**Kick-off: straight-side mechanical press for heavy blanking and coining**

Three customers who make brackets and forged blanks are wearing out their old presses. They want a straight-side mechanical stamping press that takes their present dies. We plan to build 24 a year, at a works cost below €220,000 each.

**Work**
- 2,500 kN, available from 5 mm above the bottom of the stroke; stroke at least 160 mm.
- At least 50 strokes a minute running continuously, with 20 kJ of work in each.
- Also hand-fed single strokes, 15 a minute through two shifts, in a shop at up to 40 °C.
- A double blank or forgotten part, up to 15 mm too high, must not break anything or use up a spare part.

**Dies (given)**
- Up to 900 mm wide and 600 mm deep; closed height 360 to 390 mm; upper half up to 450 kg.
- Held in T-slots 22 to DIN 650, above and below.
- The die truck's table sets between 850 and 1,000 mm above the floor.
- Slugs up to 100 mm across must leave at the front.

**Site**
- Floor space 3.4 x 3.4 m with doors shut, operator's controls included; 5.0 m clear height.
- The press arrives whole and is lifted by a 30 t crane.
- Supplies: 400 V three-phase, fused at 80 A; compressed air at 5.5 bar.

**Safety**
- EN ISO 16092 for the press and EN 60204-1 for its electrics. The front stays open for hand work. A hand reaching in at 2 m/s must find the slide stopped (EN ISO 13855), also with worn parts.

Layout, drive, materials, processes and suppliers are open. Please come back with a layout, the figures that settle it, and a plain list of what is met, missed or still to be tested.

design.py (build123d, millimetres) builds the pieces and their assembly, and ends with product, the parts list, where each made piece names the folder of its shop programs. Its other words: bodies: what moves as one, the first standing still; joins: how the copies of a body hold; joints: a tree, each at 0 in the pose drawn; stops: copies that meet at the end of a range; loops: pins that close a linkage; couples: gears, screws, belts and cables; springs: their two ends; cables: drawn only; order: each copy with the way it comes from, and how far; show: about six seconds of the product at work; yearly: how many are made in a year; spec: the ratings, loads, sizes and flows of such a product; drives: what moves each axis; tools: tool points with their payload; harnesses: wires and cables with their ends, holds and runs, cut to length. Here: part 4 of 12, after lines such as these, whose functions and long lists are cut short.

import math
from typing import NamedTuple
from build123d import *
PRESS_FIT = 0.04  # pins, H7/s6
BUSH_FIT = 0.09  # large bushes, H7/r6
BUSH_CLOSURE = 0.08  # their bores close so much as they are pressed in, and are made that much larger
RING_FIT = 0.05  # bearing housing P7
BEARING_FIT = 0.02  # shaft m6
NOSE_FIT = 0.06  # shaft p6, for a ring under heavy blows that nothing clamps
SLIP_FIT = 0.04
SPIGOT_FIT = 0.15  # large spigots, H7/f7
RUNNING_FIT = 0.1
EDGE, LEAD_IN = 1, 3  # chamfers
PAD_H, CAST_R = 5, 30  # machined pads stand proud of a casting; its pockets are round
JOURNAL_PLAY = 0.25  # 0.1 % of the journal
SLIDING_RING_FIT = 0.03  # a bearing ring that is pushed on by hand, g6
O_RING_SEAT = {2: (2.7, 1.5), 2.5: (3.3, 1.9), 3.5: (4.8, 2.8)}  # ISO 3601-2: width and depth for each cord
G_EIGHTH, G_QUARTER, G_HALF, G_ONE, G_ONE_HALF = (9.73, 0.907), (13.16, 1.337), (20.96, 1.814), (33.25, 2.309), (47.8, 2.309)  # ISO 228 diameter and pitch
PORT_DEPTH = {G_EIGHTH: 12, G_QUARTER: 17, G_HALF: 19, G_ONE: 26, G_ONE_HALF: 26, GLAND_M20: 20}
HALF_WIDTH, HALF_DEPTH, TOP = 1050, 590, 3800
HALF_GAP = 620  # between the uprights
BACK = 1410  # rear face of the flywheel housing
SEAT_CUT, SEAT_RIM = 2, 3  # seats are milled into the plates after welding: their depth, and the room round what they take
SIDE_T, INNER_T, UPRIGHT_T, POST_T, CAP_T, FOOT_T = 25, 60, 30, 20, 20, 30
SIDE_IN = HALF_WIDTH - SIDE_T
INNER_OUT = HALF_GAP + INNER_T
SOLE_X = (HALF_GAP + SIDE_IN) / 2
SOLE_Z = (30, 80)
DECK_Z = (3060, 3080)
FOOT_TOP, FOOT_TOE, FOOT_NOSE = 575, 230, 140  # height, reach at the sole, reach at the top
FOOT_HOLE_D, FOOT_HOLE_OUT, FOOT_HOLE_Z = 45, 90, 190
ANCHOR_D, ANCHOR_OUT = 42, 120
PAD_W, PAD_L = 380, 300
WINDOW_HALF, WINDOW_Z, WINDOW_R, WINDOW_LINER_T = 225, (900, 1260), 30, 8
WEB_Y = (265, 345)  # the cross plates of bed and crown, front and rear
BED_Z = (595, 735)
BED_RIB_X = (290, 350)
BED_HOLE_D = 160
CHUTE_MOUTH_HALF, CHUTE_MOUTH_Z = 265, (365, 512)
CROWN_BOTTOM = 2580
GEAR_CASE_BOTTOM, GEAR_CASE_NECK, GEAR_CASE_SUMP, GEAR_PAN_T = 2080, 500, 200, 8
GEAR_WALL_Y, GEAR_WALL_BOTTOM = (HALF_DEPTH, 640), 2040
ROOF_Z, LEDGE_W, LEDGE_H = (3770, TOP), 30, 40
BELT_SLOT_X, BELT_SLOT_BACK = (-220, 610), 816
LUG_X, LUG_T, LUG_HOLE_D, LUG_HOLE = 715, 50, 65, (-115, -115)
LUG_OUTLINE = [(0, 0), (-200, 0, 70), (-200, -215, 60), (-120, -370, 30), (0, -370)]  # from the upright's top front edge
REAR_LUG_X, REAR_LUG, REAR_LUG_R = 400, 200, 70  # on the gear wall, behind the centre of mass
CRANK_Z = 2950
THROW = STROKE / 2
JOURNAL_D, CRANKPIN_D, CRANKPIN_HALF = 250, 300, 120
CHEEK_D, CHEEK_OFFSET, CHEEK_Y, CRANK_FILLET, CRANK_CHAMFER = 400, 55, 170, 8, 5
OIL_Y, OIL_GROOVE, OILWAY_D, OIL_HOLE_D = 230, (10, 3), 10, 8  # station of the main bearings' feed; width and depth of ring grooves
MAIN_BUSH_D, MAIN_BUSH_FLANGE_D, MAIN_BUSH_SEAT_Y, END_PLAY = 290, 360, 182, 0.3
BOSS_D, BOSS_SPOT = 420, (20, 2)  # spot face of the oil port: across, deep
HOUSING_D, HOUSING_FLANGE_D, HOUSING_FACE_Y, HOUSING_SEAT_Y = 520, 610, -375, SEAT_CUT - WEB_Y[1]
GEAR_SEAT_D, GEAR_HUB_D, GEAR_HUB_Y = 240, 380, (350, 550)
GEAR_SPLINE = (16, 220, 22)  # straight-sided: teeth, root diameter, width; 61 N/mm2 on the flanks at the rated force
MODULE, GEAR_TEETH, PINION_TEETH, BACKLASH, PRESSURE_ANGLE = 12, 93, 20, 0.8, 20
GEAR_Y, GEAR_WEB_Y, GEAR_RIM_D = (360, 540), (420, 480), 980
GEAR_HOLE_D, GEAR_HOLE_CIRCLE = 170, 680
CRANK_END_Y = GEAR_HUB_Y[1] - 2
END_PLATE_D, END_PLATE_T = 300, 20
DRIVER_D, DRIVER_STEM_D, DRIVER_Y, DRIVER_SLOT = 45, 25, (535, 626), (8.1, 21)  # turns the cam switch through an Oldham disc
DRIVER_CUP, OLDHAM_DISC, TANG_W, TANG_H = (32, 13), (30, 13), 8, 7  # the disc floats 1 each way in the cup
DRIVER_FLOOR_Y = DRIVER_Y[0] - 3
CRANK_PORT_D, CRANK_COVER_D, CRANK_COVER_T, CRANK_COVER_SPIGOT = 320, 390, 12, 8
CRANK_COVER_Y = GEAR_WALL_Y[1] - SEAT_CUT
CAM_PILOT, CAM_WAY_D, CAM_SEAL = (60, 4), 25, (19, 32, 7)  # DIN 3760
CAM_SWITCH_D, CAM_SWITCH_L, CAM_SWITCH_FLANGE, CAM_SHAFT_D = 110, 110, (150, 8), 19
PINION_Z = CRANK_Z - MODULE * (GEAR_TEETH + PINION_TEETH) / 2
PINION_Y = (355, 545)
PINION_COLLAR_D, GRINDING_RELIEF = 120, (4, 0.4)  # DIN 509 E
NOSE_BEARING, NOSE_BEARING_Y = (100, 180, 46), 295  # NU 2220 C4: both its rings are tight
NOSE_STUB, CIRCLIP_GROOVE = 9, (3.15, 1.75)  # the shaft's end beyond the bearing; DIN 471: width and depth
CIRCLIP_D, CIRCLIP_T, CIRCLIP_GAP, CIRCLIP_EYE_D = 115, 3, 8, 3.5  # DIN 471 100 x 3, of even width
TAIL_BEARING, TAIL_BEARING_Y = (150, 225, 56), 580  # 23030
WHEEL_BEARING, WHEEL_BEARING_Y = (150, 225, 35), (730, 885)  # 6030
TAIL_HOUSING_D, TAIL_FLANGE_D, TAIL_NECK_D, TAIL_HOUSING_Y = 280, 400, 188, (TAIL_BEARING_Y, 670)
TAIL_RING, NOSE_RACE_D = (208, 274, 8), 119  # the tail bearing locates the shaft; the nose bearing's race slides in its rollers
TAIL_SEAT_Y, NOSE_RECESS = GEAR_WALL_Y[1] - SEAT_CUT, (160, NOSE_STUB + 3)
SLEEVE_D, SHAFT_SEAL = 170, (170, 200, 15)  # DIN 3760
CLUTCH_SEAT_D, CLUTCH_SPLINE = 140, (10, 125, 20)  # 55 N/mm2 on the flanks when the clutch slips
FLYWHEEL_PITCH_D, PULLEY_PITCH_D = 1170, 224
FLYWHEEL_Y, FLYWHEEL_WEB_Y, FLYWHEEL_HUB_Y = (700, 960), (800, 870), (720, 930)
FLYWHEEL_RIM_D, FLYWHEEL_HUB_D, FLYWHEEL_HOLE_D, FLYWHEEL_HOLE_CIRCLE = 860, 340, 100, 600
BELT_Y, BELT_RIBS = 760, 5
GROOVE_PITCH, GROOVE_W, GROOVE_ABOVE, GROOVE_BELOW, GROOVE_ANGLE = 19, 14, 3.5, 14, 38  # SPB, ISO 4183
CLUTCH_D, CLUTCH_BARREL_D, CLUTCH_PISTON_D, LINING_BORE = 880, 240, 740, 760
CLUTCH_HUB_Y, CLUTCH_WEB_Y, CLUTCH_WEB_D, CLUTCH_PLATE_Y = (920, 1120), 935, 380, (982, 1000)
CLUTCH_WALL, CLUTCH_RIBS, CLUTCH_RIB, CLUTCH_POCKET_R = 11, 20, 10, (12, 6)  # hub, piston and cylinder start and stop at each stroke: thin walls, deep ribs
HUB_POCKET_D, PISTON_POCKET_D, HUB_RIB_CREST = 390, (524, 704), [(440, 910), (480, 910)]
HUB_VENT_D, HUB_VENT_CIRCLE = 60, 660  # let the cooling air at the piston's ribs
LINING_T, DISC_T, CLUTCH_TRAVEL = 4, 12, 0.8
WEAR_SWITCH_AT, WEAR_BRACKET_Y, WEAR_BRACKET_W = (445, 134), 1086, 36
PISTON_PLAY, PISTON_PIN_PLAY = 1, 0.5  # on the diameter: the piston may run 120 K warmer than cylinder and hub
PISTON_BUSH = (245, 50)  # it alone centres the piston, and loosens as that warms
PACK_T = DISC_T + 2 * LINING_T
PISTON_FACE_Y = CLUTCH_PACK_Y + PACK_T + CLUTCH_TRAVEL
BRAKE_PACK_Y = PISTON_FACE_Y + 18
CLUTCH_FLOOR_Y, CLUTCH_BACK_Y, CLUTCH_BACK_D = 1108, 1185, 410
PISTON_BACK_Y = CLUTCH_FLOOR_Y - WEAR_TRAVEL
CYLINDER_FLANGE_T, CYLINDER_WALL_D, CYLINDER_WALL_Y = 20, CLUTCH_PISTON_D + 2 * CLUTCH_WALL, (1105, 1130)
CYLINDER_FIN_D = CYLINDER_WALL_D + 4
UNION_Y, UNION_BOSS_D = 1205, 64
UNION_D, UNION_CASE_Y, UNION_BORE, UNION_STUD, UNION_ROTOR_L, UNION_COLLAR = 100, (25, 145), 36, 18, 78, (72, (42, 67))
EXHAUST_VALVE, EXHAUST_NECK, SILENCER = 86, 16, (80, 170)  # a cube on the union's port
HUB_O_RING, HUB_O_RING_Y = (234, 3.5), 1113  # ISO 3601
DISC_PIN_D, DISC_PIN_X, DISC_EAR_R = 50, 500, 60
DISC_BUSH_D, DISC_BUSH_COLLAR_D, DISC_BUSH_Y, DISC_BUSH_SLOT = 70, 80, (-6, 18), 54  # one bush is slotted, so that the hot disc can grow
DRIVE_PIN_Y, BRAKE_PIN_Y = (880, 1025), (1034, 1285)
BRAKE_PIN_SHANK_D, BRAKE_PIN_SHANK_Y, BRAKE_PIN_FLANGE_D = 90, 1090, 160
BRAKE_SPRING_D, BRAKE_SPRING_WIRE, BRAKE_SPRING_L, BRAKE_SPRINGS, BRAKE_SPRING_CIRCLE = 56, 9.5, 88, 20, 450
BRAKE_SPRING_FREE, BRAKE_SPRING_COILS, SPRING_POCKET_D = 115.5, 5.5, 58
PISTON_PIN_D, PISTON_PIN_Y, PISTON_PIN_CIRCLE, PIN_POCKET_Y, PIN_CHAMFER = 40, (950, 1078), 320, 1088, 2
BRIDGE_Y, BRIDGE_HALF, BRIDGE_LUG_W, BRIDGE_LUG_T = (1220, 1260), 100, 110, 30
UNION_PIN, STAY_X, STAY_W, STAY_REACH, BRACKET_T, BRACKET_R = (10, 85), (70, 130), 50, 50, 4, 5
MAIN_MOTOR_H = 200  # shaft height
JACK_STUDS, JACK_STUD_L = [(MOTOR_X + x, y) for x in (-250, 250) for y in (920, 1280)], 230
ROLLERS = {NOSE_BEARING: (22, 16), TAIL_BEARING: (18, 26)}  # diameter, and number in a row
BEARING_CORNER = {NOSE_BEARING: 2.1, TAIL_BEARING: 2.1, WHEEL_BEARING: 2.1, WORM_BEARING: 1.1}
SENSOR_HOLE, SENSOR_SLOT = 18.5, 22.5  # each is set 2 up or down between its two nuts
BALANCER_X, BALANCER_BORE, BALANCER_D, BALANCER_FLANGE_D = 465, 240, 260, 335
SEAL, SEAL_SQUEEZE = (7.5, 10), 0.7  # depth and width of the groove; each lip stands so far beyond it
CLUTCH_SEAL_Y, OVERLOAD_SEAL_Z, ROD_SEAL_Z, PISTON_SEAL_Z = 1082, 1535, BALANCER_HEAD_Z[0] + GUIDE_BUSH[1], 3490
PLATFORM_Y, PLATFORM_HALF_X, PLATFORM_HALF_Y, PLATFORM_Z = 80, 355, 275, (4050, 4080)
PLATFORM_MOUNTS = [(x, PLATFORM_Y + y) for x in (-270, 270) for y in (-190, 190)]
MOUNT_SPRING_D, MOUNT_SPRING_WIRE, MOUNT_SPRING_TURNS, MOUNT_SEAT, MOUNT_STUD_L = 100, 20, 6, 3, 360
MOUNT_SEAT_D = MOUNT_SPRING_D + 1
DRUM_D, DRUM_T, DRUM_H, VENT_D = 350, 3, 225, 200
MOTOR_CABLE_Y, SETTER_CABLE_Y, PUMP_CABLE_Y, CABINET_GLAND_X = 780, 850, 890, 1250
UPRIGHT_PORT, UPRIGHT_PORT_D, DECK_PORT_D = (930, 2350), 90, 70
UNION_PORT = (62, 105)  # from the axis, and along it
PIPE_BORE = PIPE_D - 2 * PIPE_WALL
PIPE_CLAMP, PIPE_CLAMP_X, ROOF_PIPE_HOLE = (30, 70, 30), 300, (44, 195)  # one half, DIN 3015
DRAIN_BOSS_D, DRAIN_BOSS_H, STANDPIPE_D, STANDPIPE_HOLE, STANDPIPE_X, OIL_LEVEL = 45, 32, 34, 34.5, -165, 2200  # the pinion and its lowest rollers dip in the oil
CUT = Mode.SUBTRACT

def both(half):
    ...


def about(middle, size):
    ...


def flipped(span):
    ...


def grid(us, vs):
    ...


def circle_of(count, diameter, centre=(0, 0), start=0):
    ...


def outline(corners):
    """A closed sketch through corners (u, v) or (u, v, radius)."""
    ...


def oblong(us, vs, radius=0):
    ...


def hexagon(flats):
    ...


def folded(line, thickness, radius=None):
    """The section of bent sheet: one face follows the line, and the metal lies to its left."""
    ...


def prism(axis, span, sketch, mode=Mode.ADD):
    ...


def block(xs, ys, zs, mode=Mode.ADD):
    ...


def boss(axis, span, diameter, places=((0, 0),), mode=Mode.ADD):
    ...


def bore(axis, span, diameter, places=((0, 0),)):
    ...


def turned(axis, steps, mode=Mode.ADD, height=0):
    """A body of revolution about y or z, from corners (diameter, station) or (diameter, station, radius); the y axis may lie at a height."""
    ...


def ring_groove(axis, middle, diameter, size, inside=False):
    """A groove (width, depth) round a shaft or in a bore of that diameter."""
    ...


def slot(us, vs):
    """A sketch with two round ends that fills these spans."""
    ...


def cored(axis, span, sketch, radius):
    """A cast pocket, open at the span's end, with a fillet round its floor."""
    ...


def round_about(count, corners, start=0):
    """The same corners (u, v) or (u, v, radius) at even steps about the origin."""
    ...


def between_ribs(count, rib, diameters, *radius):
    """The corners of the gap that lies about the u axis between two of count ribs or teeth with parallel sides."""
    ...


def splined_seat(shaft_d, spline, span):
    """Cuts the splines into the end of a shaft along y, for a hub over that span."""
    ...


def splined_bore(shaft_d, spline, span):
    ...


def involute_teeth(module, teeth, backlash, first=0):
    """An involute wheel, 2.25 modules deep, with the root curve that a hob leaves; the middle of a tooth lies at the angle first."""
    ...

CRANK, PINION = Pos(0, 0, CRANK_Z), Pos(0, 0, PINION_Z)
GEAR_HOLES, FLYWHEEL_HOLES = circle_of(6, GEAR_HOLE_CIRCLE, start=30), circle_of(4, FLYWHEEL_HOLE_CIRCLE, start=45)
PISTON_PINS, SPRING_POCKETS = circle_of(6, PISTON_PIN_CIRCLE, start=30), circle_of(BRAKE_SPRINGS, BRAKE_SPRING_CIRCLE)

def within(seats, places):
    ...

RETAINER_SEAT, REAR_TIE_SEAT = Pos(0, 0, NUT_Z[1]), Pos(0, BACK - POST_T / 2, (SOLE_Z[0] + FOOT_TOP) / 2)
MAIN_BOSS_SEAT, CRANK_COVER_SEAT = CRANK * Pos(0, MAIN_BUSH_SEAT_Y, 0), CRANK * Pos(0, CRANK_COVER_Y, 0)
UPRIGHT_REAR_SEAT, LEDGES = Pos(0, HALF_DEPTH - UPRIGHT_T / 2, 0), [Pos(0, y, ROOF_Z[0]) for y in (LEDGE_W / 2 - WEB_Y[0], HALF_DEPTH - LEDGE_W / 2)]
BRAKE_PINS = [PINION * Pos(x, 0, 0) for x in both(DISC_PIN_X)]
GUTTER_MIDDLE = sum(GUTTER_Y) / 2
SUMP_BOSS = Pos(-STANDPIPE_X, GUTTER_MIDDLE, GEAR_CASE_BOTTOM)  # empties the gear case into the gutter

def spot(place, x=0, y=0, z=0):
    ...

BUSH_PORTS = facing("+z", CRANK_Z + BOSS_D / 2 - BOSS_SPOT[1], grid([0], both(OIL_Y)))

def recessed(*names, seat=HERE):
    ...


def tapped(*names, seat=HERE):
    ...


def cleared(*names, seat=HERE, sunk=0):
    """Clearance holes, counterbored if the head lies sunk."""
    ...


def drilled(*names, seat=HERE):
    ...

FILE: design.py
def make_window_liner():
    rise = (WINDOW_Z[1] - WINDOW_Z[0]) / 2
    with BuildPart() as liner:
        section = folded([(-WINDOW_HALF, 0), (-WINDOW_HALF, rise), (WINDOW_HALF, rise), (WINDOW_HALF, 0)], WINDOW_LINER_T, WINDOW_R)
        prism("x", both((SIDE_IN - INNER_OUT) / 2), section)
    return liner.part


def sole_plate_blank():
    block(both((SIDE_IN - HALF_GAP) / 2), (-HALF_DEPTH - FOOT_TOE, BACK + FOOT_TOE), SOLE_Z)
    drilled("Anchor hole", seat=Pos(SOLE_X, 0, 0))


def make_sole_plate():
    with BuildPart() as sole:
        sole_plate_blank()
        tapped("Cable tray screw", seat=Pos(SOLE_X, 0, 0))
    return sole.part


def make_left_sole_plate():
    with BuildPart() as sole:
        sole_plate_blank()
        tapped("Cable tray screw", "Oil unit bolt", seat=Pos(-SOLE_X, 0, 0))
    return sole.part


def make_foot_gusset():
    with BuildPart() as gusset:
        prism("x", both(FOOT_T / 2), outline([(0, SOLE_Z[1]), (0, FOOT_TOP), (-FOOT_NOSE, FOOT_TOP), (-FOOT_TOE, SOLE_Z[1])]))
        bore("x", both(FOOT_T), FOOT_HOLE_D, [(-FOOT_HOLE_OUT, FOOT_HOLE_Z)])
    return gusset.part


def make_plate(width, depth, height):
    """A plain rectangle of plate or bar, about its middle."""
    with BuildPart() as plate:
        Box(width, depth, height)
    return plate.part


def make_foot_cap():
    return make_plate(SIDE_IN - HALF_GAP - FOOT_T, FOOT_NOSE, FOOT_T)


def make_rear_post(side):
    with BuildPart() as post:
        block((side * HALF_GAP, side * SIDE_IN), (BACK - POST_T, BACK), (SOLE_Z[1], DECK_Z[0]))
        tapped("Rear guard screw", "Strip screw", "Gate frame screw")
        if side < 0:
            tapped("Air panel screw", "Air unit screw", "Air block screw", "Air clip screw")
    return post.part


def make_left_rear_post():
    return make_rear_post(-1)


def make_right_rear_post():
    return make_rear_post(1)


def make_rear_tie():
    with BuildPart() as tie:
        Box(2 * HALF_GAP, POST_T, FOOT_TOP - SOLE_Z[0])
        tapped("Air clip screw", seat=REAR_TIE_SEAT)
    return tie.part


def make_bed_front():
    span = flipped(WEB_Y)
    with BuildPart() as plate:
        block(both(HALF_GAP), span, (SOLE_Z[0], BED_Z[0]))
        prism("y", span, oblong(both(CHUTE_MOUTH_HALF), CHUTE_MOUTH_Z, 8), CUT)
        drilled("Bed port", "Bed drain")
        tapped("Chute screw")
    return plate.part


def make_bed_rear():
    return make_plate(2 * HALF_GAP, WEB_Y[1] - WEB_Y[0], BED_Z[0] - SOLE_Z[0])


def make_bed_rib():
    return make_plate(BED_RIB_X[1] - BED_RIB_X[0], 2 * WEB_Y[0], BED_Z[0] - SOLE_Z[1])


def make_bed_top():
    with BuildPart() as plate:
        block(both(HALF_GAP), both(HALF_DEPTH), BED_Z)
        bore("z", BED_Z, BED_HOLE_D)
        tapped("Bolster screw", "Clamp clip screw")
        drilled("Bed dowel seat")
    return plate.part


def make_crown_front():
    with BuildPart() as plate:
        block(both(HALF_GAP), flipped(WEB_Y), (CROWN_BOTTOM, TOP))
        bore("y", flipped(WEB_Y), HOUSING_D, [(0, CRANK_Z)])
        bore("y", (-WEB_Y[1], HOUSING_SEAT_Y), HOUSING_FLANGE_D + 2 * SEAT_RIM, [(0, CRANK_Z)])
        tapped("Housing screw", "Name plate screw", "Clip screw", "Oil clip screw")
    return plate.part


def gear_case_floor():
    half = [(GEAR_CASE_SUMP, GEAR_CASE_BOTTOM), (GEAR_CASE_NECK, CROWN_BOTTOM), (HALF_GAP, CROWN_BOTTOM)]
    return [(-x, z) for x, z in half[::-1]] + half


def make_crown_rear():
    with BuildPart() as plate:
        prism("y", WEB_Y, outline(gear_case_floor() + [(HALF_GAP, ROOF_Z[0]), (-HALF_GAP, ROOF_Z[0])]))
        bore("y", WEB_Y, MAIN_BUSH_D, [(0, CRANK_Z)])
        bore("y", (NOSE_BEARING_Y, WEB_Y[1]), NOSE_BEARING[1] - RING_FIT, [(0, PINION_Z)])
        bore("y", (NOSE_BEARING_Y - NOSE_RECESS[1], NOSE_BEARING_Y), NOSE_RECESS[0], [(0, PINION_Z)])
        tapped("Roof screw", "Metering block screw", "Oil clip screw")
        drilled("Nozzle way", "Nozzle port", "Gear case vent")
    return plate.part


def make_ring(bore_d, outer_d, width):
    """A plain ring or length of tube along y, from y = 0."""
    with BuildPart() as ring:
        boss("y", (0, width), outer_d)
        bore("y", (0, width), bore_d)
    return ring.part


def make_main_boss():
    with BuildPart() as ring:
        add(make_ring(MAIN_BUSH_D, BOSS_D, WEB_Y[0] - MAIN_BUSH_SEAT_Y))
        bush_feed(MAIN_BOSS_SEAT)
    return ring.part


def bush_feed(seat):
    with Locations(*within(seat.inverse(), BUSH_PORTS)):
        bore("z", (0, 2 * BOSS_SPOT[1]), BOSS_SPOT[0])
    drilled("Bush feed", seat=seat)


def make_gear_wall():
    with BuildPart() as wall:
        block(both(INNER_OUT), GEAR_WALL_Y, (GEAR_WALL_BOTTOM, TOP))
        bore("y", GEAR_WALL_Y, CRANK_PORT_D, [(0, CRANK_Z)])
        bore("y", GEAR_WALL_Y, TAIL_HOUSING_D, [(0, PINION_Z)])
        bore("y", (TAIL_SEAT_Y, GEAR_WALL_Y[1]), TAIL_FLANGE_D + 2 * SEAT_RIM, [(0, PINION_Z)])
        bore("y", (CRANK_COVER_Y, GEAR_WALL_Y[1]), CRANK_COVER_D + 2 * SEAT_RIM, [(0, CRANK_Z)])
        recessed("Tail housing O-ring", "Crank cover O-ring")
        tapped("Crank cover screw", "Tail housing screw", "Clutch tank bolt", "Screen screw", "Guard lip screw")
    return wall.part


def make_gear_pan():
    with BuildPart() as pan:
        prism("y", (WEB_Y[1], GEAR_WALL_Y[0]), folded(gear_case_floor(), GEAR_PAN_T, 20))
        bore("z", about(GEAR_CASE_BOTTOM, 3 * GEAR_PAN_T), STANDPIPE_HOLE, [(STANDPIPE_X, GUTTER_MIDDLE)])
        bore("z", about(GEAR_CASE_BOTTOM, 3 * GEAR_PAN_T), PIPE_BORE, [spot(SUMP_BOSS)[:2]])
    return pan.part


def make_roof_ledge():
    with BuildPart() as ledge:
        block(both(HALF_GAP), both(LEDGE_W / 2), (-LEDGE_H, 0))
        tapped("Roof screw", seat=LEDGES[1])
    return ledge.part

def make_deck():
    with BuildPart() as deck:
        block(both(SIDE_IN), (HALF_DEPTH, BACK), DECK_Z)
        block(both(INNER_OUT), GEAR_WALL_Y, DECK_Z, CUT)
        prism("z", DECK_Z, oblong(BELT_SLOT_X, (HALF_DEPTH, BELT_SLOT_BACK), 10), CUT)
        bore("z", DECK_Z, 24, JACK_STUDS)
        drilled("Deck gland port")
        prism("z", DECK_Z, oblong(about(SIDE_IN, 2 * DECK_PORT_D), about(MOTOR_CABLE_Y, DECK_PORT_D), 20), CUT)
        tapped("Belt guard screw", "Filler screw", "Ladder foot bolt", "Screen screw", "Deck clip screw")
    return deck.part


def make_lifting_lug():
    with BuildPart() as lug:
        prism("x", both(LUG_T / 2), outline(LUG_OUTLINE))
        bore("x", both(LUG_T), LUG_HOLE_D, [LUG_HOLE])
    return lug.part


def make_rear_lifting_lug():
    half = REAR_LUG / 2
    with BuildPart() as lug:
        prism("y", both(LUG_T / 2), outline([(-half, 0), (half, 0), (half, REAR_LUG, REAR_LUG_R), (-half, REAR_LUG, REAR_LUG_R)]))
        bore("y", both(LUG_T), LUG_HOLE_D, [(0, half)])
    return lug.part


def make_bridge_lug():
    with BuildPart() as lug:
        block((SIDE_IN - BRIDGE_LUG_W, SIDE_IN), (BRIDGE_Y[0] - BRIDGE_LUG_T, BRIDGE_Y[0]), both(BRIDGE_HALF))
        tapped("Bridge bolt", seat=PINION)
    return lug.part


def make_floor_pad():
    with BuildPart() as pad:
        block(both(PAD_W / 2), (ANCHOR_OUT - FOOT_TOE + 15, ANCHOR_OUT - FOOT_TOE + 15 + PAD_L), (0, SOLE_Z[0]))
        bore("z", (0, SOLE_Z[0]), ANCHOR_D)
    return pad.part


def make_crown_roof():
    with BuildPart() as roof:
        block(both(HALF_GAP - 1), (1 - WEB_Y[0], HALF_DEPTH - 1), ROOF_Z)
        bore("z", ROOF_Z, BALANCER_D + 2, grid(both(BALANCER_X), [0]))
        bore("z", ROOF_Z, VENT_D, [(0, PLATFORM_Y)])
        bore("z", ROOF_Z, ROOF_PIPE_HOLE[0], grid(both(BALANCER_X), [ROOF_PIPE_HOLE[1]]))
        bore("z", ROOF_Z, 24, PLATFORM_MOUNTS)
        bore("z", (TOP - MOUNT_SEAT, TOP), MOUNT_SEAT_D, PLATFORM_MOUNTS)
        cleared("Roof screw", sunk=20)
        tapped("Balancer screw", "Pipe clamp screw")
    return roof.part


# ======== Crankshaft and main gear ========

def make_crankshaft():
    journal, pin, seat = JOURNAL_D - JOURNAL_PLAY, CRANKPIN_D - JOURNAL_PLAY, GEAR_SEAT_D - SLIP_FIT
    root, edge = 2 * CRANK_FILLET + 2, CRANK_CHAMFER
    with BuildPart() as shaft:
        for span in ((CRANKPIN_HALF, CHEEK_Y), (-CHEEK_Y, -CRANKPIN_HALF)):
            boss("y", span, CHEEK_D, [(0, -CHEEK_OFFSET)])
        half = [(0, CRANKPIN_HALF), (pin + root, CRANKPIN_HALF), (pin, CRANKPIN_HALF, CRANK_FILLET)]
        turned("y", half + [(c[0], -c[1], *c[2:]) for c in half[::-1]], height=-THROW)
        turned("y", [(0, -CHEEK_Y), (journal + root, -CHEEK_Y), (journal, -CHEEK_Y, CRANK_FILLET), (journal, edge - WEB_Y[1]), (journal - 2 * edge, -WEB_Y[1]), (0, -WEB_Y[1])])
        turned("y", [(0, CHEEK_Y), (journal + root, CHEEK_Y), (journal, CHEEK_Y, CRANK_FILLET), (journal, GEAR_HUB_Y[0]), (seat, GEAR_HUB_Y[0]),
                     (seat, CRANK_END_Y - edge), (seat - 2 * edge, CRANK_END_Y), (0, CRANK_END_Y)])
        splined_seat(GEAR_SEAT_D, GEAR_SPLINE, GEAR_HUB_Y)
        bore("y", (DRIVER_FLOOR_Y, CRANK_END_Y), DRIVER_STEM_D)
        tapped("End plate screw", seat=CRANK)
        drilled("Crank oilway", "Journal inlet", "Crankpin outlet", "Crankshaft eye", seat=CRANK)
    return shaft.part


def make_main_bush():
    face, outside, inside = CHEEK_Y + END_PLAY, MAIN_BUSH_D + BUSH_FIT, JOURNAL_D + BUSH_CLOSURE
    with BuildPart() as bush:
        turned("y", [(inside + 2 * CRANK_FILLET, face), (MAIN_BUSH_FLANGE_D, face), (MAIN_BUSH_FLANGE_D, MAIN_BUSH_SEAT_Y), (outside, MAIN_BUSH_SEAT_Y),
                     (outside, WEB_Y[1] - LEAD_IN), (outside - LEAD_IN, WEB_Y[1]), (inside, WEB_Y[1]), (inside, face + CRANK_FILLET)])
        ring_groove("y", OIL_Y, inside, OIL_GROOVE, inside=True)
        ring_groove("y", OIL_Y, MAIN_BUSH_D, OIL_GROOVE)
        drilled("Bush feed", "Bush vent", seat=CRANK)
    return bush.part


def make_front_housing():
    spigot, floor = HOUSING_D - SPIGOT_FIT, -WEB_Y[1] - 5
    with BuildPart() as housing:
        turned("y", [(0, HOUSING_FACE_Y), (HOUSING_FLANGE_D - 2 * LEAD_IN, HOUSING_FACE_Y), (HOUSING_FLANGE_D, HOUSING_FACE_Y + LEAD_IN), (HOUSING_FLANGE_D, HOUSING_SEAT_Y),
                     (spigot, HOUSING_SEAT_Y), (spigot, -WEB_Y[0] - LEAD_IN), (spigot - 2 * LEAD_IN, -WEB_Y[0]), (BOSS_D, -WEB_Y[0], 15), (BOSS_D, -MAIN_BUSH_SEAT_Y, 8),
                     (MAIN_BUSH_D + 2 * EDGE, -MAIN_BUSH_SEAT_Y), (MAIN_BUSH_D, -MAIN_BUSH_SEAT_Y - EDGE), (MAIN_BUSH_D, floor), (0, floor)])
        cleared("Housing screw", seat=CRANK)
        bush_feed(CRANK)
        drilled("Housing eye", seat=CRANK)
    return housing.part


def make_main_gear():
    """Its flanks are induction hardened to 50 HRC."""
    with BuildPart() as gear:
        prism("y", GEAR_Y, involute_teeth(MODULE, GEAR_TEETH, BACKLASH / 2, first=-90 + 180 / GEAR_TEETH))
        for web, face in zip(GEAR_WEB_Y, GEAR_Y):
            turned("y", [(GEAR_HUB_D, face), (GEAR_HUB_D, web, 25), (GEAR_RIM_D, web, 25), (GEAR_RIM_D, face)], CUT)
        boss("y", GEAR_HUB_Y, GEAR_HUB_D)
        splined_bore(GEAR_SEAT_D, GEAR_SPLINE, GEAR_HUB_Y)
        bore("y", GEAR_Y, GEAR_HOLE_D, GEAR_HOLES)
    return gear.part


def make_end_plate():
    span = (GEAR_HUB_Y[1], GEAR_HUB_Y[1] + END_PLATE_T)
    with BuildPart() as plate:
        boss("y", span, END_PLATE_D)
        bore("y", span, DRIVER_STEM_D)
        cleared("End plate screw", seat=CRANK)
    return plate.part


def make_cam_driver():
    """Pressed into the end plate; its pilot centres both in the crankshaft."""
    (tip, end), collar = DRIVER_Y, GEAR_HUB_Y[1] + END_PLATE_T
    pilot, stem = DRIVER_STEM_D - SLIP_FIT, DRIVER_STEM_D + PRESS_FIT
    with BuildPart() as driver:
        turned("y", [(0, tip), (pilot - 2 * EDGE, tip), (pilot, tip + EDGE), (pilot, GEAR_HUB_Y[1] - 1), (stem, GEAR_HUB_Y[1]), (stem, collar),
                     (DRIVER_D, collar), (DRIVER_D, end - EDGE), (DRIVER_D - 2 * EDGE, end), (0, end)])
        bore("y", (end - DRIVER_CUP[1], end), DRIVER_CUP[0])
        block(both(DRIVER_SLOT[0] / 2), (end - DRIVER_SLOT[1], end), both(DRIVER_D), CUT)
    return driver.part


def make_oldham_disc():
    """Its tang slides in the driver's slot, and the cam switch's tang slides across that in its own."""
    diameter, length = OLDHAM_DISC
    with BuildPart() as disc:
        boss("y", (-TANG_H, length), diameter)
        for side in both(1):
            block((side * TANG_W / 2, side * diameter), (-TANG_H, 0), both(diameter), CUT)
        block(both(diameter), (length - TANG_H - EDGE, length), both(DRIVER_SLOT[0] / 2), CUT)
    return disc.part


def make_crank_cover():
    """Its spigot centres it in the gear wall, in line with the main bushes, and its recess centres the cam switch."""
    spigot, nose, back = CRANK_PORT_D - SPIGOT_FIT, -CRANK_COVER_SPIGOT, CRANK_COVER_T
    (pilot, pilot_l), (_, seal, seal_l), way = CAM_PILOT, CAM_SEAL, CAM_WAY_D
    with BuildPart() as cover:
        turned("y", [(seal + EDGE, nose), (spigot - LEAD_IN, nose), (spigot, nose + LEAD_IN), (spigot, 0), (CRANK_COVER_D, 0), (CRANK_COVER_D, back), (pilot, back),
                     *grid((pilot, way), [back - pilot_l - EDGE]), *grid((way, seal), [nose + seal_l + EDGE]), (seal, nose + EDGE)])
        cleared("Crank cover screw", seat=CRANK_COVER_SEAT)
        tapped("Cam switch screw", seat=CRANK_COVER_SEAT)
    return cover.part


def make_cam_switch():
    flange_d, flange_t = CAM_SWITCH_FLANGE
    with BuildPart() as case:
        turned("y", [(0, 0), (flange_d, 0), (flange_d, flange_t), (CAM_SWITCH_D, flange_t), (CAM_SWITCH_D, CAM_SWITCH_L, 8), (0, CAM_SWITCH_L)])
        boss("y", (-CAM_PILOT[1], 0), CAM_PILOT[0] - SLIP_FIT)
        bore("y", (-CAM_PILOT[1], 60), CAM_SHAFT_D + 0.1)
        bore("y", (20, 40), 40.1)
        cleared("Cam switch screw", seat=CRANK * Pos(0, CRANK_COVER_Y + CRANK_COVER_T, 0))
    return case.part


def make_cam_switch_shaft():
    disc_face = DRIVER_Y[1] - CRANK_COVER_Y - CRANK_COVER_T
    with BuildPart() as shaft:
        boss("y", (disc_face + RUNNING_FIT, 59), CAM_SHAFT_D)
        chamfer(shaft.edges().sort_by(Axis.Y)[0], EDGE)  # leads it into the seal
        boss("y", (20.05, 39.95), 40)
        block(both(7), (disc_face - TANG_H, 0), both(TANG_W / 2))
    return shaft.part


# ======== Pinion shaft, flywheel, clutch and brake ========

def make_pinion_shaft():
    tip, shoulder, end = NOSE_BEARING_Y - NOSE_STUB, NOSE_BEARING_Y + NOSE_BEARING[2], CLUTCH_HUB_Y[1] - 1
    seat, step, tail_end = CLUTCH_SEAT_D - SLIP_FIT, CLUTCH_HUB_Y[0] - 1, TAIL_BEARING_Y + TAIL_BEARING[2]
    nose, tail = NOSE_BEARING[0] + NOSE_FIT, TAIL_BEARING[0] + BEARING_FIT
    wheel = WHEEL_BEARING[0] - SLIDING_RING_FIT  # the tail bearing passes over it; the clutch hub clamps the flywheel's inner rings
    with BuildPart() as shaft:
        prism("y", PINION_Y, involute_teeth(MODULE, PINION_TEETH, BACKLASH / 2, first=90))
        turned("y", [(0, tip), (NOSE_BEARING[0] - 4, tip), (nose, tip + 2), (nose, shoulder),
                     (PINION_COLLAR_D, shoulder), (PINION_COLLAR_D, PINION_Y[1]), (SLEEVE_D, PINION_Y[1]), (SLEEVE_D, TAIL_BEARING_Y),
                     (tail, TAIL_BEARING_Y), (tail, tail_end - EDGE), (wheel, tail_end), (wheel, step - EDGE), (wheel - 2 * EDGE, step), (seat, step),
                     (seat, end - 3), (seat - 6, end), (0, end)])
        ring_groove("y", NOSE_BEARING_Y - CIRCLIP_GROOVE[0] / 2, NOSE_BEARING[0], CIRCLIP_GROOVE)
        ring_groove("y", shoulder - GRINDING_RELIEF[0] / 2, NOSE_BEARING[0], GRINDING_RELIEF)
        ring_groove("y", TAIL_BEARING_Y + GRINDING_RELIEF[0] / 2, TAIL_BEARING[0], GRINDING_RELIEF)
        splined_seat(CLUTCH_SEAT_D, CLUTCH_SPLINE, CLUTCH_HUB_Y)
        tapped("Shaft end screw", seat=PINION)
    return shaft.part


def roller_race(size):
    bore_d, outer_d, width = size
    return math.hypot((bore_d + outer_d) / 4 + ROLLERS[size][0] / 2, 0.44 * width), outer_d / 2 - 0.06 * (outer_d - bore_d)


def make_roller_outer_ring(size):
    (_, outer_d, width), (race, limit) = size, roller_race(size)
    with BuildPart() as ring:
        boss("z", (0, width), outer_d)
        chamfer(ring.edges(), BEARING_CORNER[size])
        with Locations((0, 0, width / 2)):
            Sphere(min(race + 0.1, limit), mode=CUT)
            Torus(outer_d / 2, 0.04 * width, mode=CUT)  # oil groove
    return ring.part


def make_roller_inner_ring(size):
    (bore_d, outer_d, width), (race, limit), (roller_d, count) = size, roller_race(size), ROLLERS[size]
    mean = (bore_d + outer_d) / 4
    with BuildPart() as ring:
        with Locations((0, 0, 0.27 * width), (0, 0, 0.73 * width)):
            with PolarLocations(mean, count):
                Cylinder(roller_d / 2, 0.36 * width)
        with Locations((0, 0, width / 2)):
            Cylinder(mean + 0.15 * roller_d, 0.14 * width)  # guide ring and cage
            Sphere(min(race, limit - 0.1), mode=Mode.INTERSECT)
        boss("z", (0, width), 2 * mean - 0.8 * roller_d)
        bore("z", (0, width), bore_d)
    return ring.part


def make_nose_outer_ring():
    """With its two ribs and the rollers between them."""
    (_, outer_d, width), (roller_d, count) = NOSE_BEARING, ROLLERS[NOSE_BEARING]
    pitch_d = NOSE_RACE_D + roller_d + RUNNING_FIT
    with BuildPart() as ring:
        boss("z", (0, width), outer_d)
        chamfer(ring.edges(), BEARING_CORNER[NOSE_BEARING])
        bore("z", (0, width), pitch_d + 0.7 * roller_d)
        boss("z", about(width / 2, 0.7 * width), roller_d, circle_of(count, pitch_d))
    return ring.part


def make_nose_inner_ring():
    bore_d, _, width = NOSE_BEARING
    with BuildPart() as ring:
        boss("z", (0, width), NOSE_RACE_D)
        chamfer(ring.edges(), BEARING_CORNER[NOSE_BEARING])
        bore("z", (0, width), bore_d)
    return ring.part


def make_nose_circlip():
    span, seat = (-CIRCLIP_T, 0), NOSE_BEARING[0] - 2 * CIRCLIP_GROOVE[1]
    with BuildPart() as ring:
        boss("z", span, CIRCLIP_D)
        bore("z", span, seat)
        block(both(CIRCLIP_GAP / 2), (0, CIRCLIP_D), span, CUT)
        bore("z", span, CIRCLIP_EYE_D, grid(both(CIRCLIP_GAP), [(seat + CIRCLIP_D) / 4]))
    return ring.part


def make_ball_outer_ring(size):
    bore_d, outer_d, width = size
    mean, rim = (bore_d + outer_d) / 2, 0.2 * (outer_d - bore_d)
    with BuildPart() as ring:
        boss("z", (0, width), outer_d)
        chamfer(ring.edges(), BEARING_CORNER[size])
        bore("z", (0, width), mean - rim + 0.1)
        for span in (about(0, 0.06 * width), about(width, 0.06 * width), about(width / 2, 0.7 * width)):  # the seals lie a little below the faces
            bore("z", span, mean + rim)
    return ring.part


def make_ball_inner_ring(size):
    bore_d, outer_d, width = size
    mean, rim = (bore_d + outer_d) / 2, 0.2 * (outer_d - bore_d)
    with BuildPart() as ring:
        boss("z", (0, width), mean - rim)
        boss("z", about(width / 2, 0.66 * width), mean + rim - 0.1)  # balls and cage, behind the seals
        bore("z", (0, width), bore_d)
        chamfer(ring.edges().filter_by(GeomType.CIRCLE).group_by(SortBy.RADIUS)[0], BEARING_CORNER[size])
    return ring.part


def make_tail_housing():
    (front, back), shoulder = TAIL_HOUSING_Y, TAIL_BEARING_Y + TAIL_BEARING[2]
    with BuildPart() as housing:
        boss("y", TAIL_HOUSING_Y, TAIL_HOUSING_D - SLIP_FIT)
        chamfer(housing.edges().sort_by(Axis.Y)[0], LEAD_IN)
        boss("y", (TAIL_SEAT_Y, back), TAIL_FLANGE_D)
        bore("y", (front, shoulder), TAIL_BEARING[1] - RING_FIT)
        bore("y", TAIL_HOUSING_Y, TAIL_NECK_D)
        bore("y", (back - SHAFT_SEAL[2], back), SHAFT_SEAL[1])
        ends = housing.edges().filter_by(GeomType.CIRCLE).group_by(Axis.Y)
        chamfer([ends[k].sort_by(SortBy.RADIUS)[0] for k in (0, -1)], EDGE)
        cleared("Tail housing screw", seat=PINION)
        tapped("Tail ring screw", seat=PINION)
    return housing.part


def make_tail_ring():
    """Holds the tail bearing's outer ring against the housing's shoulder."""
    span = (TAIL_BEARING_Y - TAIL_RING[2], TAIL_BEARING_Y)
    with BuildPart() as ring:
        boss("y", span, TAIL_RING[1])
        bore("y", span, TAIL_RING[0])
        cleared("Tail ring screw", seat=PINION)
    return ring.part


def make_seal_sleeve():
    front = TAIL_BEARING_Y + TAIL_BEARING[2]
    with BuildPart() as sleeve:
        add(make_ring(WHEEL_BEARING[0] + SLIP_FIT, SLEEVE_D, WHEEL_BEARING_Y[0] - front))
        recessed("Sleeve O-ring", seat=PINION * Pos(0, front, 0))
    return sleeve.part


def make_bearing_spacer():
    return make_ring(WHEEL_BEARING[0] + SLIP_FIT, SLEEVE_D, WHEEL_BEARING_Y[1] - WHEEL_BEARING_Y[0] - WHEEL_BEARING[2])


def vee_ribs(pitch_d, middle, above, below):
    """Corners (diameter, station) of a row of SPB vees, from above the pitch line to below it."""
    slope, corners = math.tan(math.radians(GROOVE_ANGLE / 2)), []
    for k in range(BELT_RIBS):
        y = middle + (k - (BELT_RIBS - 1) / 2) * GROOVE_PITCH
        corners += [(pitch_d + 2 * rise, y + side * (GROOVE_W / 2 + rise * slope)) for side, rise in ((-1, above), (-1, -below), (1, -below), (1, above))]
    return corners


def belt_grooves(pitch_d, middle):
    vees = vee_ribs(pitch_d, middle, GROOVE_ABOVE, GROOVE_BELOW)
    turned("y", [(pitch_d + 20, vees[0][1]), *vees, (pitch_d + 20, vees[-1][1])], CUT)


def make_flywheel():
    outer_d, inner_d = FLYWHEEL_PITCH_D + 2 * GROOVE_ABOVE, WHEEL_BEARING[1] - 18
    sides = [[(inner_d, hub), (FLYWHEEL_HUB_D, hub, 8), (FLYWHEEL_HUB_D, web, 25), (FLYWHEEL_RIM_D, web, 25), (FLYWHEEL_RIM_D, rim, 8), (outer_d, rim, 5)]
             for hub, web, rim in zip(FLYWHEEL_HUB_Y, FLYWHEEL_WEB_Y, FLYWHEEL_Y)]
    with BuildPart() as wheel:
        turned("y", sides[0] + sides[1][::-1])
        bore("y", (FLYWHEEL_HUB_Y[0], WHEEL_BEARING_Y[0] + WHEEL_BEARING[2]), WHEEL_BEARING[1] - RING_FIT)
        bore("y", (WHEEL_BEARING_Y[1], FLYWHEEL_HUB_Y[1]), WHEEL_BEARING[1] - RING_FIT)
        bore("y", FLYWHEEL_Y, FLYWHEEL_HOLE_D, FLYWHEEL_HOLES)  # for slings
        belt_grooves(FLYWHEEL_PITCH_D, BELT_Y)
        bore("y", DRIVE_PIN_Y, DISC_PIN_D, grid([0], both(DISC_PIN_X)))
    return wheel.part


def make_pin(diameter, span, seat, play=RUNNING_FIT):
    """A ground pin along y that is pressed in over the length seat, and slides in its mate elsewhere."""
    with BuildPart() as pin:
        boss("y", span, diameter - play)
        boss("y", seat, diameter + PRESS_FIT)
        ends = pin.edges().filter_by(GeomType.CIRCLE).sort_by(Axis.Y)
        chamfer([ends[0], ends[-1]], PIN_CHAMFER)
    return pin.part


def make_drive_pin():
    return make_pin(DISC_PIN_D, DRIVE_PIN_Y, (DRIVE_PIN_Y[0], FLYWHEEL_Y[1]))


def make_brake_pin():
    """A stout post, flanged to the back of the bridge, whose ground tip carries the brake disc."""
    (tip, end), pin, shank, flange = BRAKE_PIN_Y, DISC_PIN_D - RUNNING_FIT, BRAKE_PIN_SHANK_D - SLIP_FIT, BRAKE_PIN_FLANGE_D
    with BuildPart() as post:
        turned("y", [(0, tip), (pin - 2 * PIN_CHAMFER, tip), (pin, tip + PIN_CHAMFER), (pin, BRAKE_PIN_SHANK_Y),
                     (shank - 2 * LEAD_IN, BRAKE_PIN_SHANK_Y), (shank, BRAKE_PIN_SHANK_Y + LEAD_IN), (shank, BRIDGE_Y[1]), (flange, BRIDGE_Y[1]), (flange, end), (0, end)])
        cleared("Brake pin screw", seat=BRAKE_PINS[0])
    return post.part


def make_piston_pin():
    return make_pin(PISTON_PIN_D, PISTON_PIN_Y, (PISTON_PIN_Y[0], CLUTCH_PLATE_Y[1]), PISTON_PIN_PLAY)


def rib_pockets(diameters, span, start=0):
    """The cast pockets between the ribs of a clutch body, from their floor to the open side."""
    corner, floor = CLUTCH_POCKET_R
    for pocket in round_about(CLUTCH_RIBS, between_ribs(CLUTCH_RIBS, CLUTCH_RIB, diameters, corner), start):
        cored("y", span, outline(pocket), floor)


def hub_pockets():
    rib_pockets((HUB_POCKET_D, CLUTCH_D + 2 * CAST_R), (CLUTCH_PLATE_Y[1] - CLUTCH_WALL, FLYWHEEL_WEB_Y[1]), 180 / CLUTCH_RIBS)
    bore("y", CLUTCH_HUB_Y, HUB_VENT_D, circle_of(CLUTCH_RIBS, HUB_VENT_CIRCLE, start=180 / CLUTCH_RIBS))


def piston_pockets():
    rib_pockets(PISTON_POCKET_D, (PISTON_BACK_Y - CLUTCH_WALL, CLUTCH_PLATE_Y[1]), 180 / CLUTCH_RIBS)


def cylinder_pockets():
    rib_pockets((HUB_POCKET_D, CLUTCH_D), (CLUTCH_FLOOR_Y + CLUTCH_WALL, UNION_Y))
    rib_pockets((CYLINDER_FIN_D, CLUTCH_D + 2 * CAST_R), (BRAKE_PACK_Y + PACK_T + CLUTCH_WALL, UNION_Y))  # fins behind the brake face


def make_clutch_hub():
    (nose, end), (back, face) = CLUTCH_HUB_Y, CLUTCH_PLATE_Y
    barrel = CLUTCH_BARREL_D - RUNNING_FIT
    with BuildPart() as hub:
        turned("y", [(0, nose + EDGE), (CLUTCH_SEAT_D, nose + EDGE), (CLUTCH_SEAT_D + 2 * EDGE, nose), (SLEEVE_D, nose), (SLEEVE_D, CLUTCH_WEB_Y), (CLUTCH_WEB_D, CLUTCH_WEB_Y),
                     *HUB_RIB_CREST, (CLUTCH_D, back), (CLUTCH_D, face), (barrel, face, 8), (barrel, end - LEAD_IN), (barrel - LEAD_IN, end), (0, end)])
        hub_pockets()
        ring_groove("y", HUB_O_RING_Y, CLUTCH_BARREL_D, O_RING_SEAT[HUB_O_RING[1]])
        splined_bore(CLUTCH_SEAT_D, CLUTCH_SPLINE, CLUTCH_HUB_Y)
        bore("y", (PISTON_PIN_Y[0], face), PISTON_PIN_D, PISTON_PINS)
        tapped("Clutch screw", seat=PINION)
        drilled("Clutch hub eye", seat=PINION)
    return hub.part


def seal_groove(axis, station, sealed_d, outward):
    """The groove of a seal that bears on the diameter sealed_d; outward if it is cut in a bore."""
    ring_groove(axis, station + SEAL[1] / 2, sealed_d, SEAL[::-1], outward)


def make_seal(bore_d):
    """A U-cup with its heel on y = 0, as free: its lips press on both walls."""
    (depth, width), lip = SEAL, 2 * SEAL_SQUEEZE
    half = [(depth, 0), (depth + lip, 6), (depth + lip, 8), (depth, width), (depth - 4, width)]
    with BuildPart() as seal:
        turned("y", [(bore_d + depth + d, y) for d, y in [*half, (0, 6), *[(-d, y) for d, y in half[::-1]]]])
    return seal.part


def make_o_ring(bore_d, cord):
    with BuildPart() as ring:
        Torus((bore_d + cord) / 2, cord / 2)
    return ring.part


def make_clutch_piston():
    skirt, inside, back, (seat, seat_l) = CLUTCH_PISTON_D - PISTON_PLAY, CLUTCH_BARREL_D + PISTON_PLAY / 2, PISTON_BACK_Y, PISTON_BUSH
    with BuildPart() as piston:
        turned("y", [(seat, PISTON_FACE_Y + EDGE), (seat + 2 * EDGE, PISTON_FACE_Y), (CLUTCH_D, PISTON_FACE_Y), (CLUTCH_D, BRAKE_PACK_Y),
                     (skirt, BRAKE_PACK_Y, 5), (skirt, back - LEAD_IN), (skirt - LEAD_IN, back), (inside, back), *grid((inside, seat), [PISTON_FACE_Y + seat_l])])
        piston_pockets()
        bore("y", (PISTON_FACE_Y, CLUTCH_PLATE_Y[1] + BRAKE_SPRING_L), SPRING_POCKET_D, SPRING_POCKETS)
        bore("y", (PISTON_FACE_Y, PIN_POCKET_Y), PISTON_PIN_D, PISTON_PINS)
        seal_groove("y", CLUTCH_SEAL_Y, CLUTCH_PISTON_D, outward=False)
        seal_groove("y", CLUTCH_SEAL_Y, CLUTCH_BARREL_D, outward=True)
        drilled("Clutch piston eye", seat=PINION)
    return piston.part


def make_clutch_cylinder():
    face, pilot = BRAKE_PACK_Y + PACK_T, CLUTCH_HUB_Y[1]
    with BuildPart() as cylinder:
        turned("y", [(0, pilot), (CLUTCH_BARREL_D, pilot), (CLUTCH_BARREL_D, CLUTCH_FLOOR_Y + 2), (CLUTCH_BARREL_D + 2, CLUTCH_FLOOR_Y), (CLUTCH_PISTON_D, CLUTCH_FLOOR_Y),
                     (CLUTCH_PISTON_D, face + 5), (CLUTCH_PISTON_D + 4, face), (CLUTCH_D, face), (CLUTCH_D, face + CYLINDER_FLANGE_T), *grid([CYLINDER_WALL_D], CYLINDER_WALL_Y),
                     (CLUTCH_BACK_D, CLUTCH_BACK_Y), (UNION_BOSS_D, CLUTCH_BACK_Y), (UNION_BOSS_D, UNION_Y), (0, UNION_Y)])
        cylinder_pockets()
        cleared("Clutch screw", "Shaft end screw", seat=PINION)
        drilled("Union port", "Clutch air way", "Clutch air outlet", "Clutch cylinder eye", seat=PINION)
    return cylinder.part


def make_friction_disc():
    root, tip = CLUTCH_D / 2 - 60, DISC_PIN_X + DISC_EAR_R
    with BuildPart() as disc:
        boss("y", (0, DISC_T), CLUTCH_D + 20)
        for side in both(1):
            prism("y", (0, DISC_T), outline([(side * root, -200), (side * tip, -DISC_EAR_R, 40), (side * tip, DISC_EAR_R, 40), (side * root, 200)]))
        bore("y", (0, DISC_T), LINING_BORE)
        bore("y", (0, DISC_T), DISC_BUSH_D, grid(both(DISC_PIN_X), [0]))
    return disc.part


def make_round_bush():
    """Pressed into a friction disc up to its collar; it slides on the pin."""
    (front, back), seat = DISC_BUSH_Y, DISC_BUSH_D + BUSH_FIT
    with BuildPart() as bush:
        turned("y", [(DISC_PIN_D, front), (DISC_BUSH_COLLAR_D, front), (DISC_BUSH_COLLAR_D, 0), (seat, 0), (seat, back - EDGE), (seat - 2 * EDGE, back), (DISC_PIN_D, back)])
    return bush.part


def make_slotted_bush():
    """Its slot points at the disc's middle."""
    with BuildPart() as bush:
        add(make_round_bush())
        prism("y", DISC_BUSH_Y, slot(both(DISC_BUSH_SLOT / 2), both(DISC_PIN_D / 2)), CUT)
    return bush.part


def make_brake_spring():
    with BuildPart() as spring:
        boss("z", (0, BRAKE_SPRING_L), BRAKE_SPRING_D)
        bore("z", (0, BRAKE_SPRING_L), BRAKE_SPRING_D - 2 * BRAKE_SPRING_WIRE)
    return spring.part


def make_brake_bridge():
    with BuildPart() as bridge:
        block(both(SIDE_IN - 15), BRIDGE_Y, both(BRIDGE_HALF))
        bore("y", BRIDGE_Y, UNION_D + 14)
        bore("y", BRIDGE_Y, BRAKE_PIN_SHANK_D, grid(both(DISC_PIN_X), [0]))
        cleared("Bridge bolt", seat=PINION)
        tapped("Union stay screw", "Brake pin screw", "Wear bracket screw", seat=PINION)
    return bridge.part


def make_wear_bracket():
    """Holds the wear switch behind an ear of the brake disc, which comes nearer as its lining wears."""
    (x, z), front = WEAR_SWITCH_AT, WEAR_BRACKET_Y
    with BuildPart() as bracket:
        prism("x", about(x, WEAR_BRACKET_W), folded([(front, z + WEAR_BRACKET_W / 2), (front, BRIDGE_HALF), (BRIDGE_Y[1], BRIDGE_HALF)], BRACKET_T, BRACKET_R))
        bore("y", (front, front + BRACKET_T), SENSOR_HOLE, [WEAR_SWITCH_AT])
        cleared("Wear bracket screw", seat=PINION)
    return bracket.part


def make_union_rotor():
    span, (collar_d, collar_y) = (-UNION_STUD, UNION_ROTOR_L), UNION_COLLAR
    with BuildPart() as rotor:
        boss("y", span, G_ONE_HALF[0])
        prism("y", (0, 16), hexagon(55))
        boss("y", collar_y, collar_d)
        bore("y", span, UNION_BORE)
    return rotor.part


def make_union_case():
    (front, back), (out, port_y), (collar_d, (first, last)) = UNION_CASE_Y, UNION_PORT, UNION_COLLAR
    with BuildPart() as case:
        turned("y", [(0, front), (UNION_D, front), (UNION_D, back, 5), (0, back)])
        boss("x", (-out, 0), UNION_BOSS_D, [(port_y, 0)])
        boss("x", (0, STAY_X[0] + 15), UNION_PIN[0], [(UNION_PIN[1], 0)])  # torque pin
        bore("y", (front, back - 15), G_ONE_HALF[0] + RUNNING_FIT)
        bore("y", (first - RUNNING_FIT / 2, last + RUNNING_FIT / 2), collar_d + RUNNING_FIT)
        bore("x", (-out, 0), UNION_BORE, [(port_y, 0)])
        bore("x", (-out, UNION_STUD - out), G_ONE_HALF[0], [(port_y, 0)])
    return case.part


def make_exhaust_valve():
    """Empties the clutch on the spot as soon as the clutch valve vents the hose."""
    half, top = EXHAUST_VALVE / 2, EXHAUST_NECK + EXHAUST_VALVE
    with BuildPart() as valve:
        boss("z", (2 - UNION_STUD, 0), G_ONE_HALF[0])
        prism("z", (0, EXHAUST_NECK), hexagon(55))
        prism("z", (EXHAUST_NECK, top), oblong(both(half), both(half), 12))
        boss("x", (0, half + 10), G_ONE_HALF[0], [(0, top - half)])
        boss("x", (half + 10, half + SILENCER[1]), SILENCER[0], [(0, top - half)])
        bore("z", (-UNION_STUD, top - PORT_DEPTH[G_ONE]), UNION_BORE)
        bore("z", (top - PORT_DEPTH[G_ONE], top), G_ONE[0])
    return valve.part


def make_union_stay():
    """A fork that keeps the union's case from turning, and lets it float."""
    face, tip = BRIDGE_Y[1], BRIDGE_Y[1] + STAY_REACH
    with BuildPart() as stay:
        prism("z", both(STAY_W / 2), folded([(STAY_X[0], tip), (STAY_X[0], face), (STAY_X[1], face)], BRACKET_T, BRACKET_R))
        prism("x", STAY_X, slot((UNION_Y + UNION_PIN[1] - 8, tip + 10), both(UNION_PIN[0] / 2 + 0.5)), CUT)
        cleared("Union stay screw", seat=PINION)
    return stay.part


# ======== Main motor and belt ========

def main_motor_helper(part):
    return part.moved(Plane(origin=(0, 0, MAIN_MOTOR_H), x_dir=(0, 1, 0), z_dir=(1, 0, 0)).location)  # drawn upright, then laid on its feet
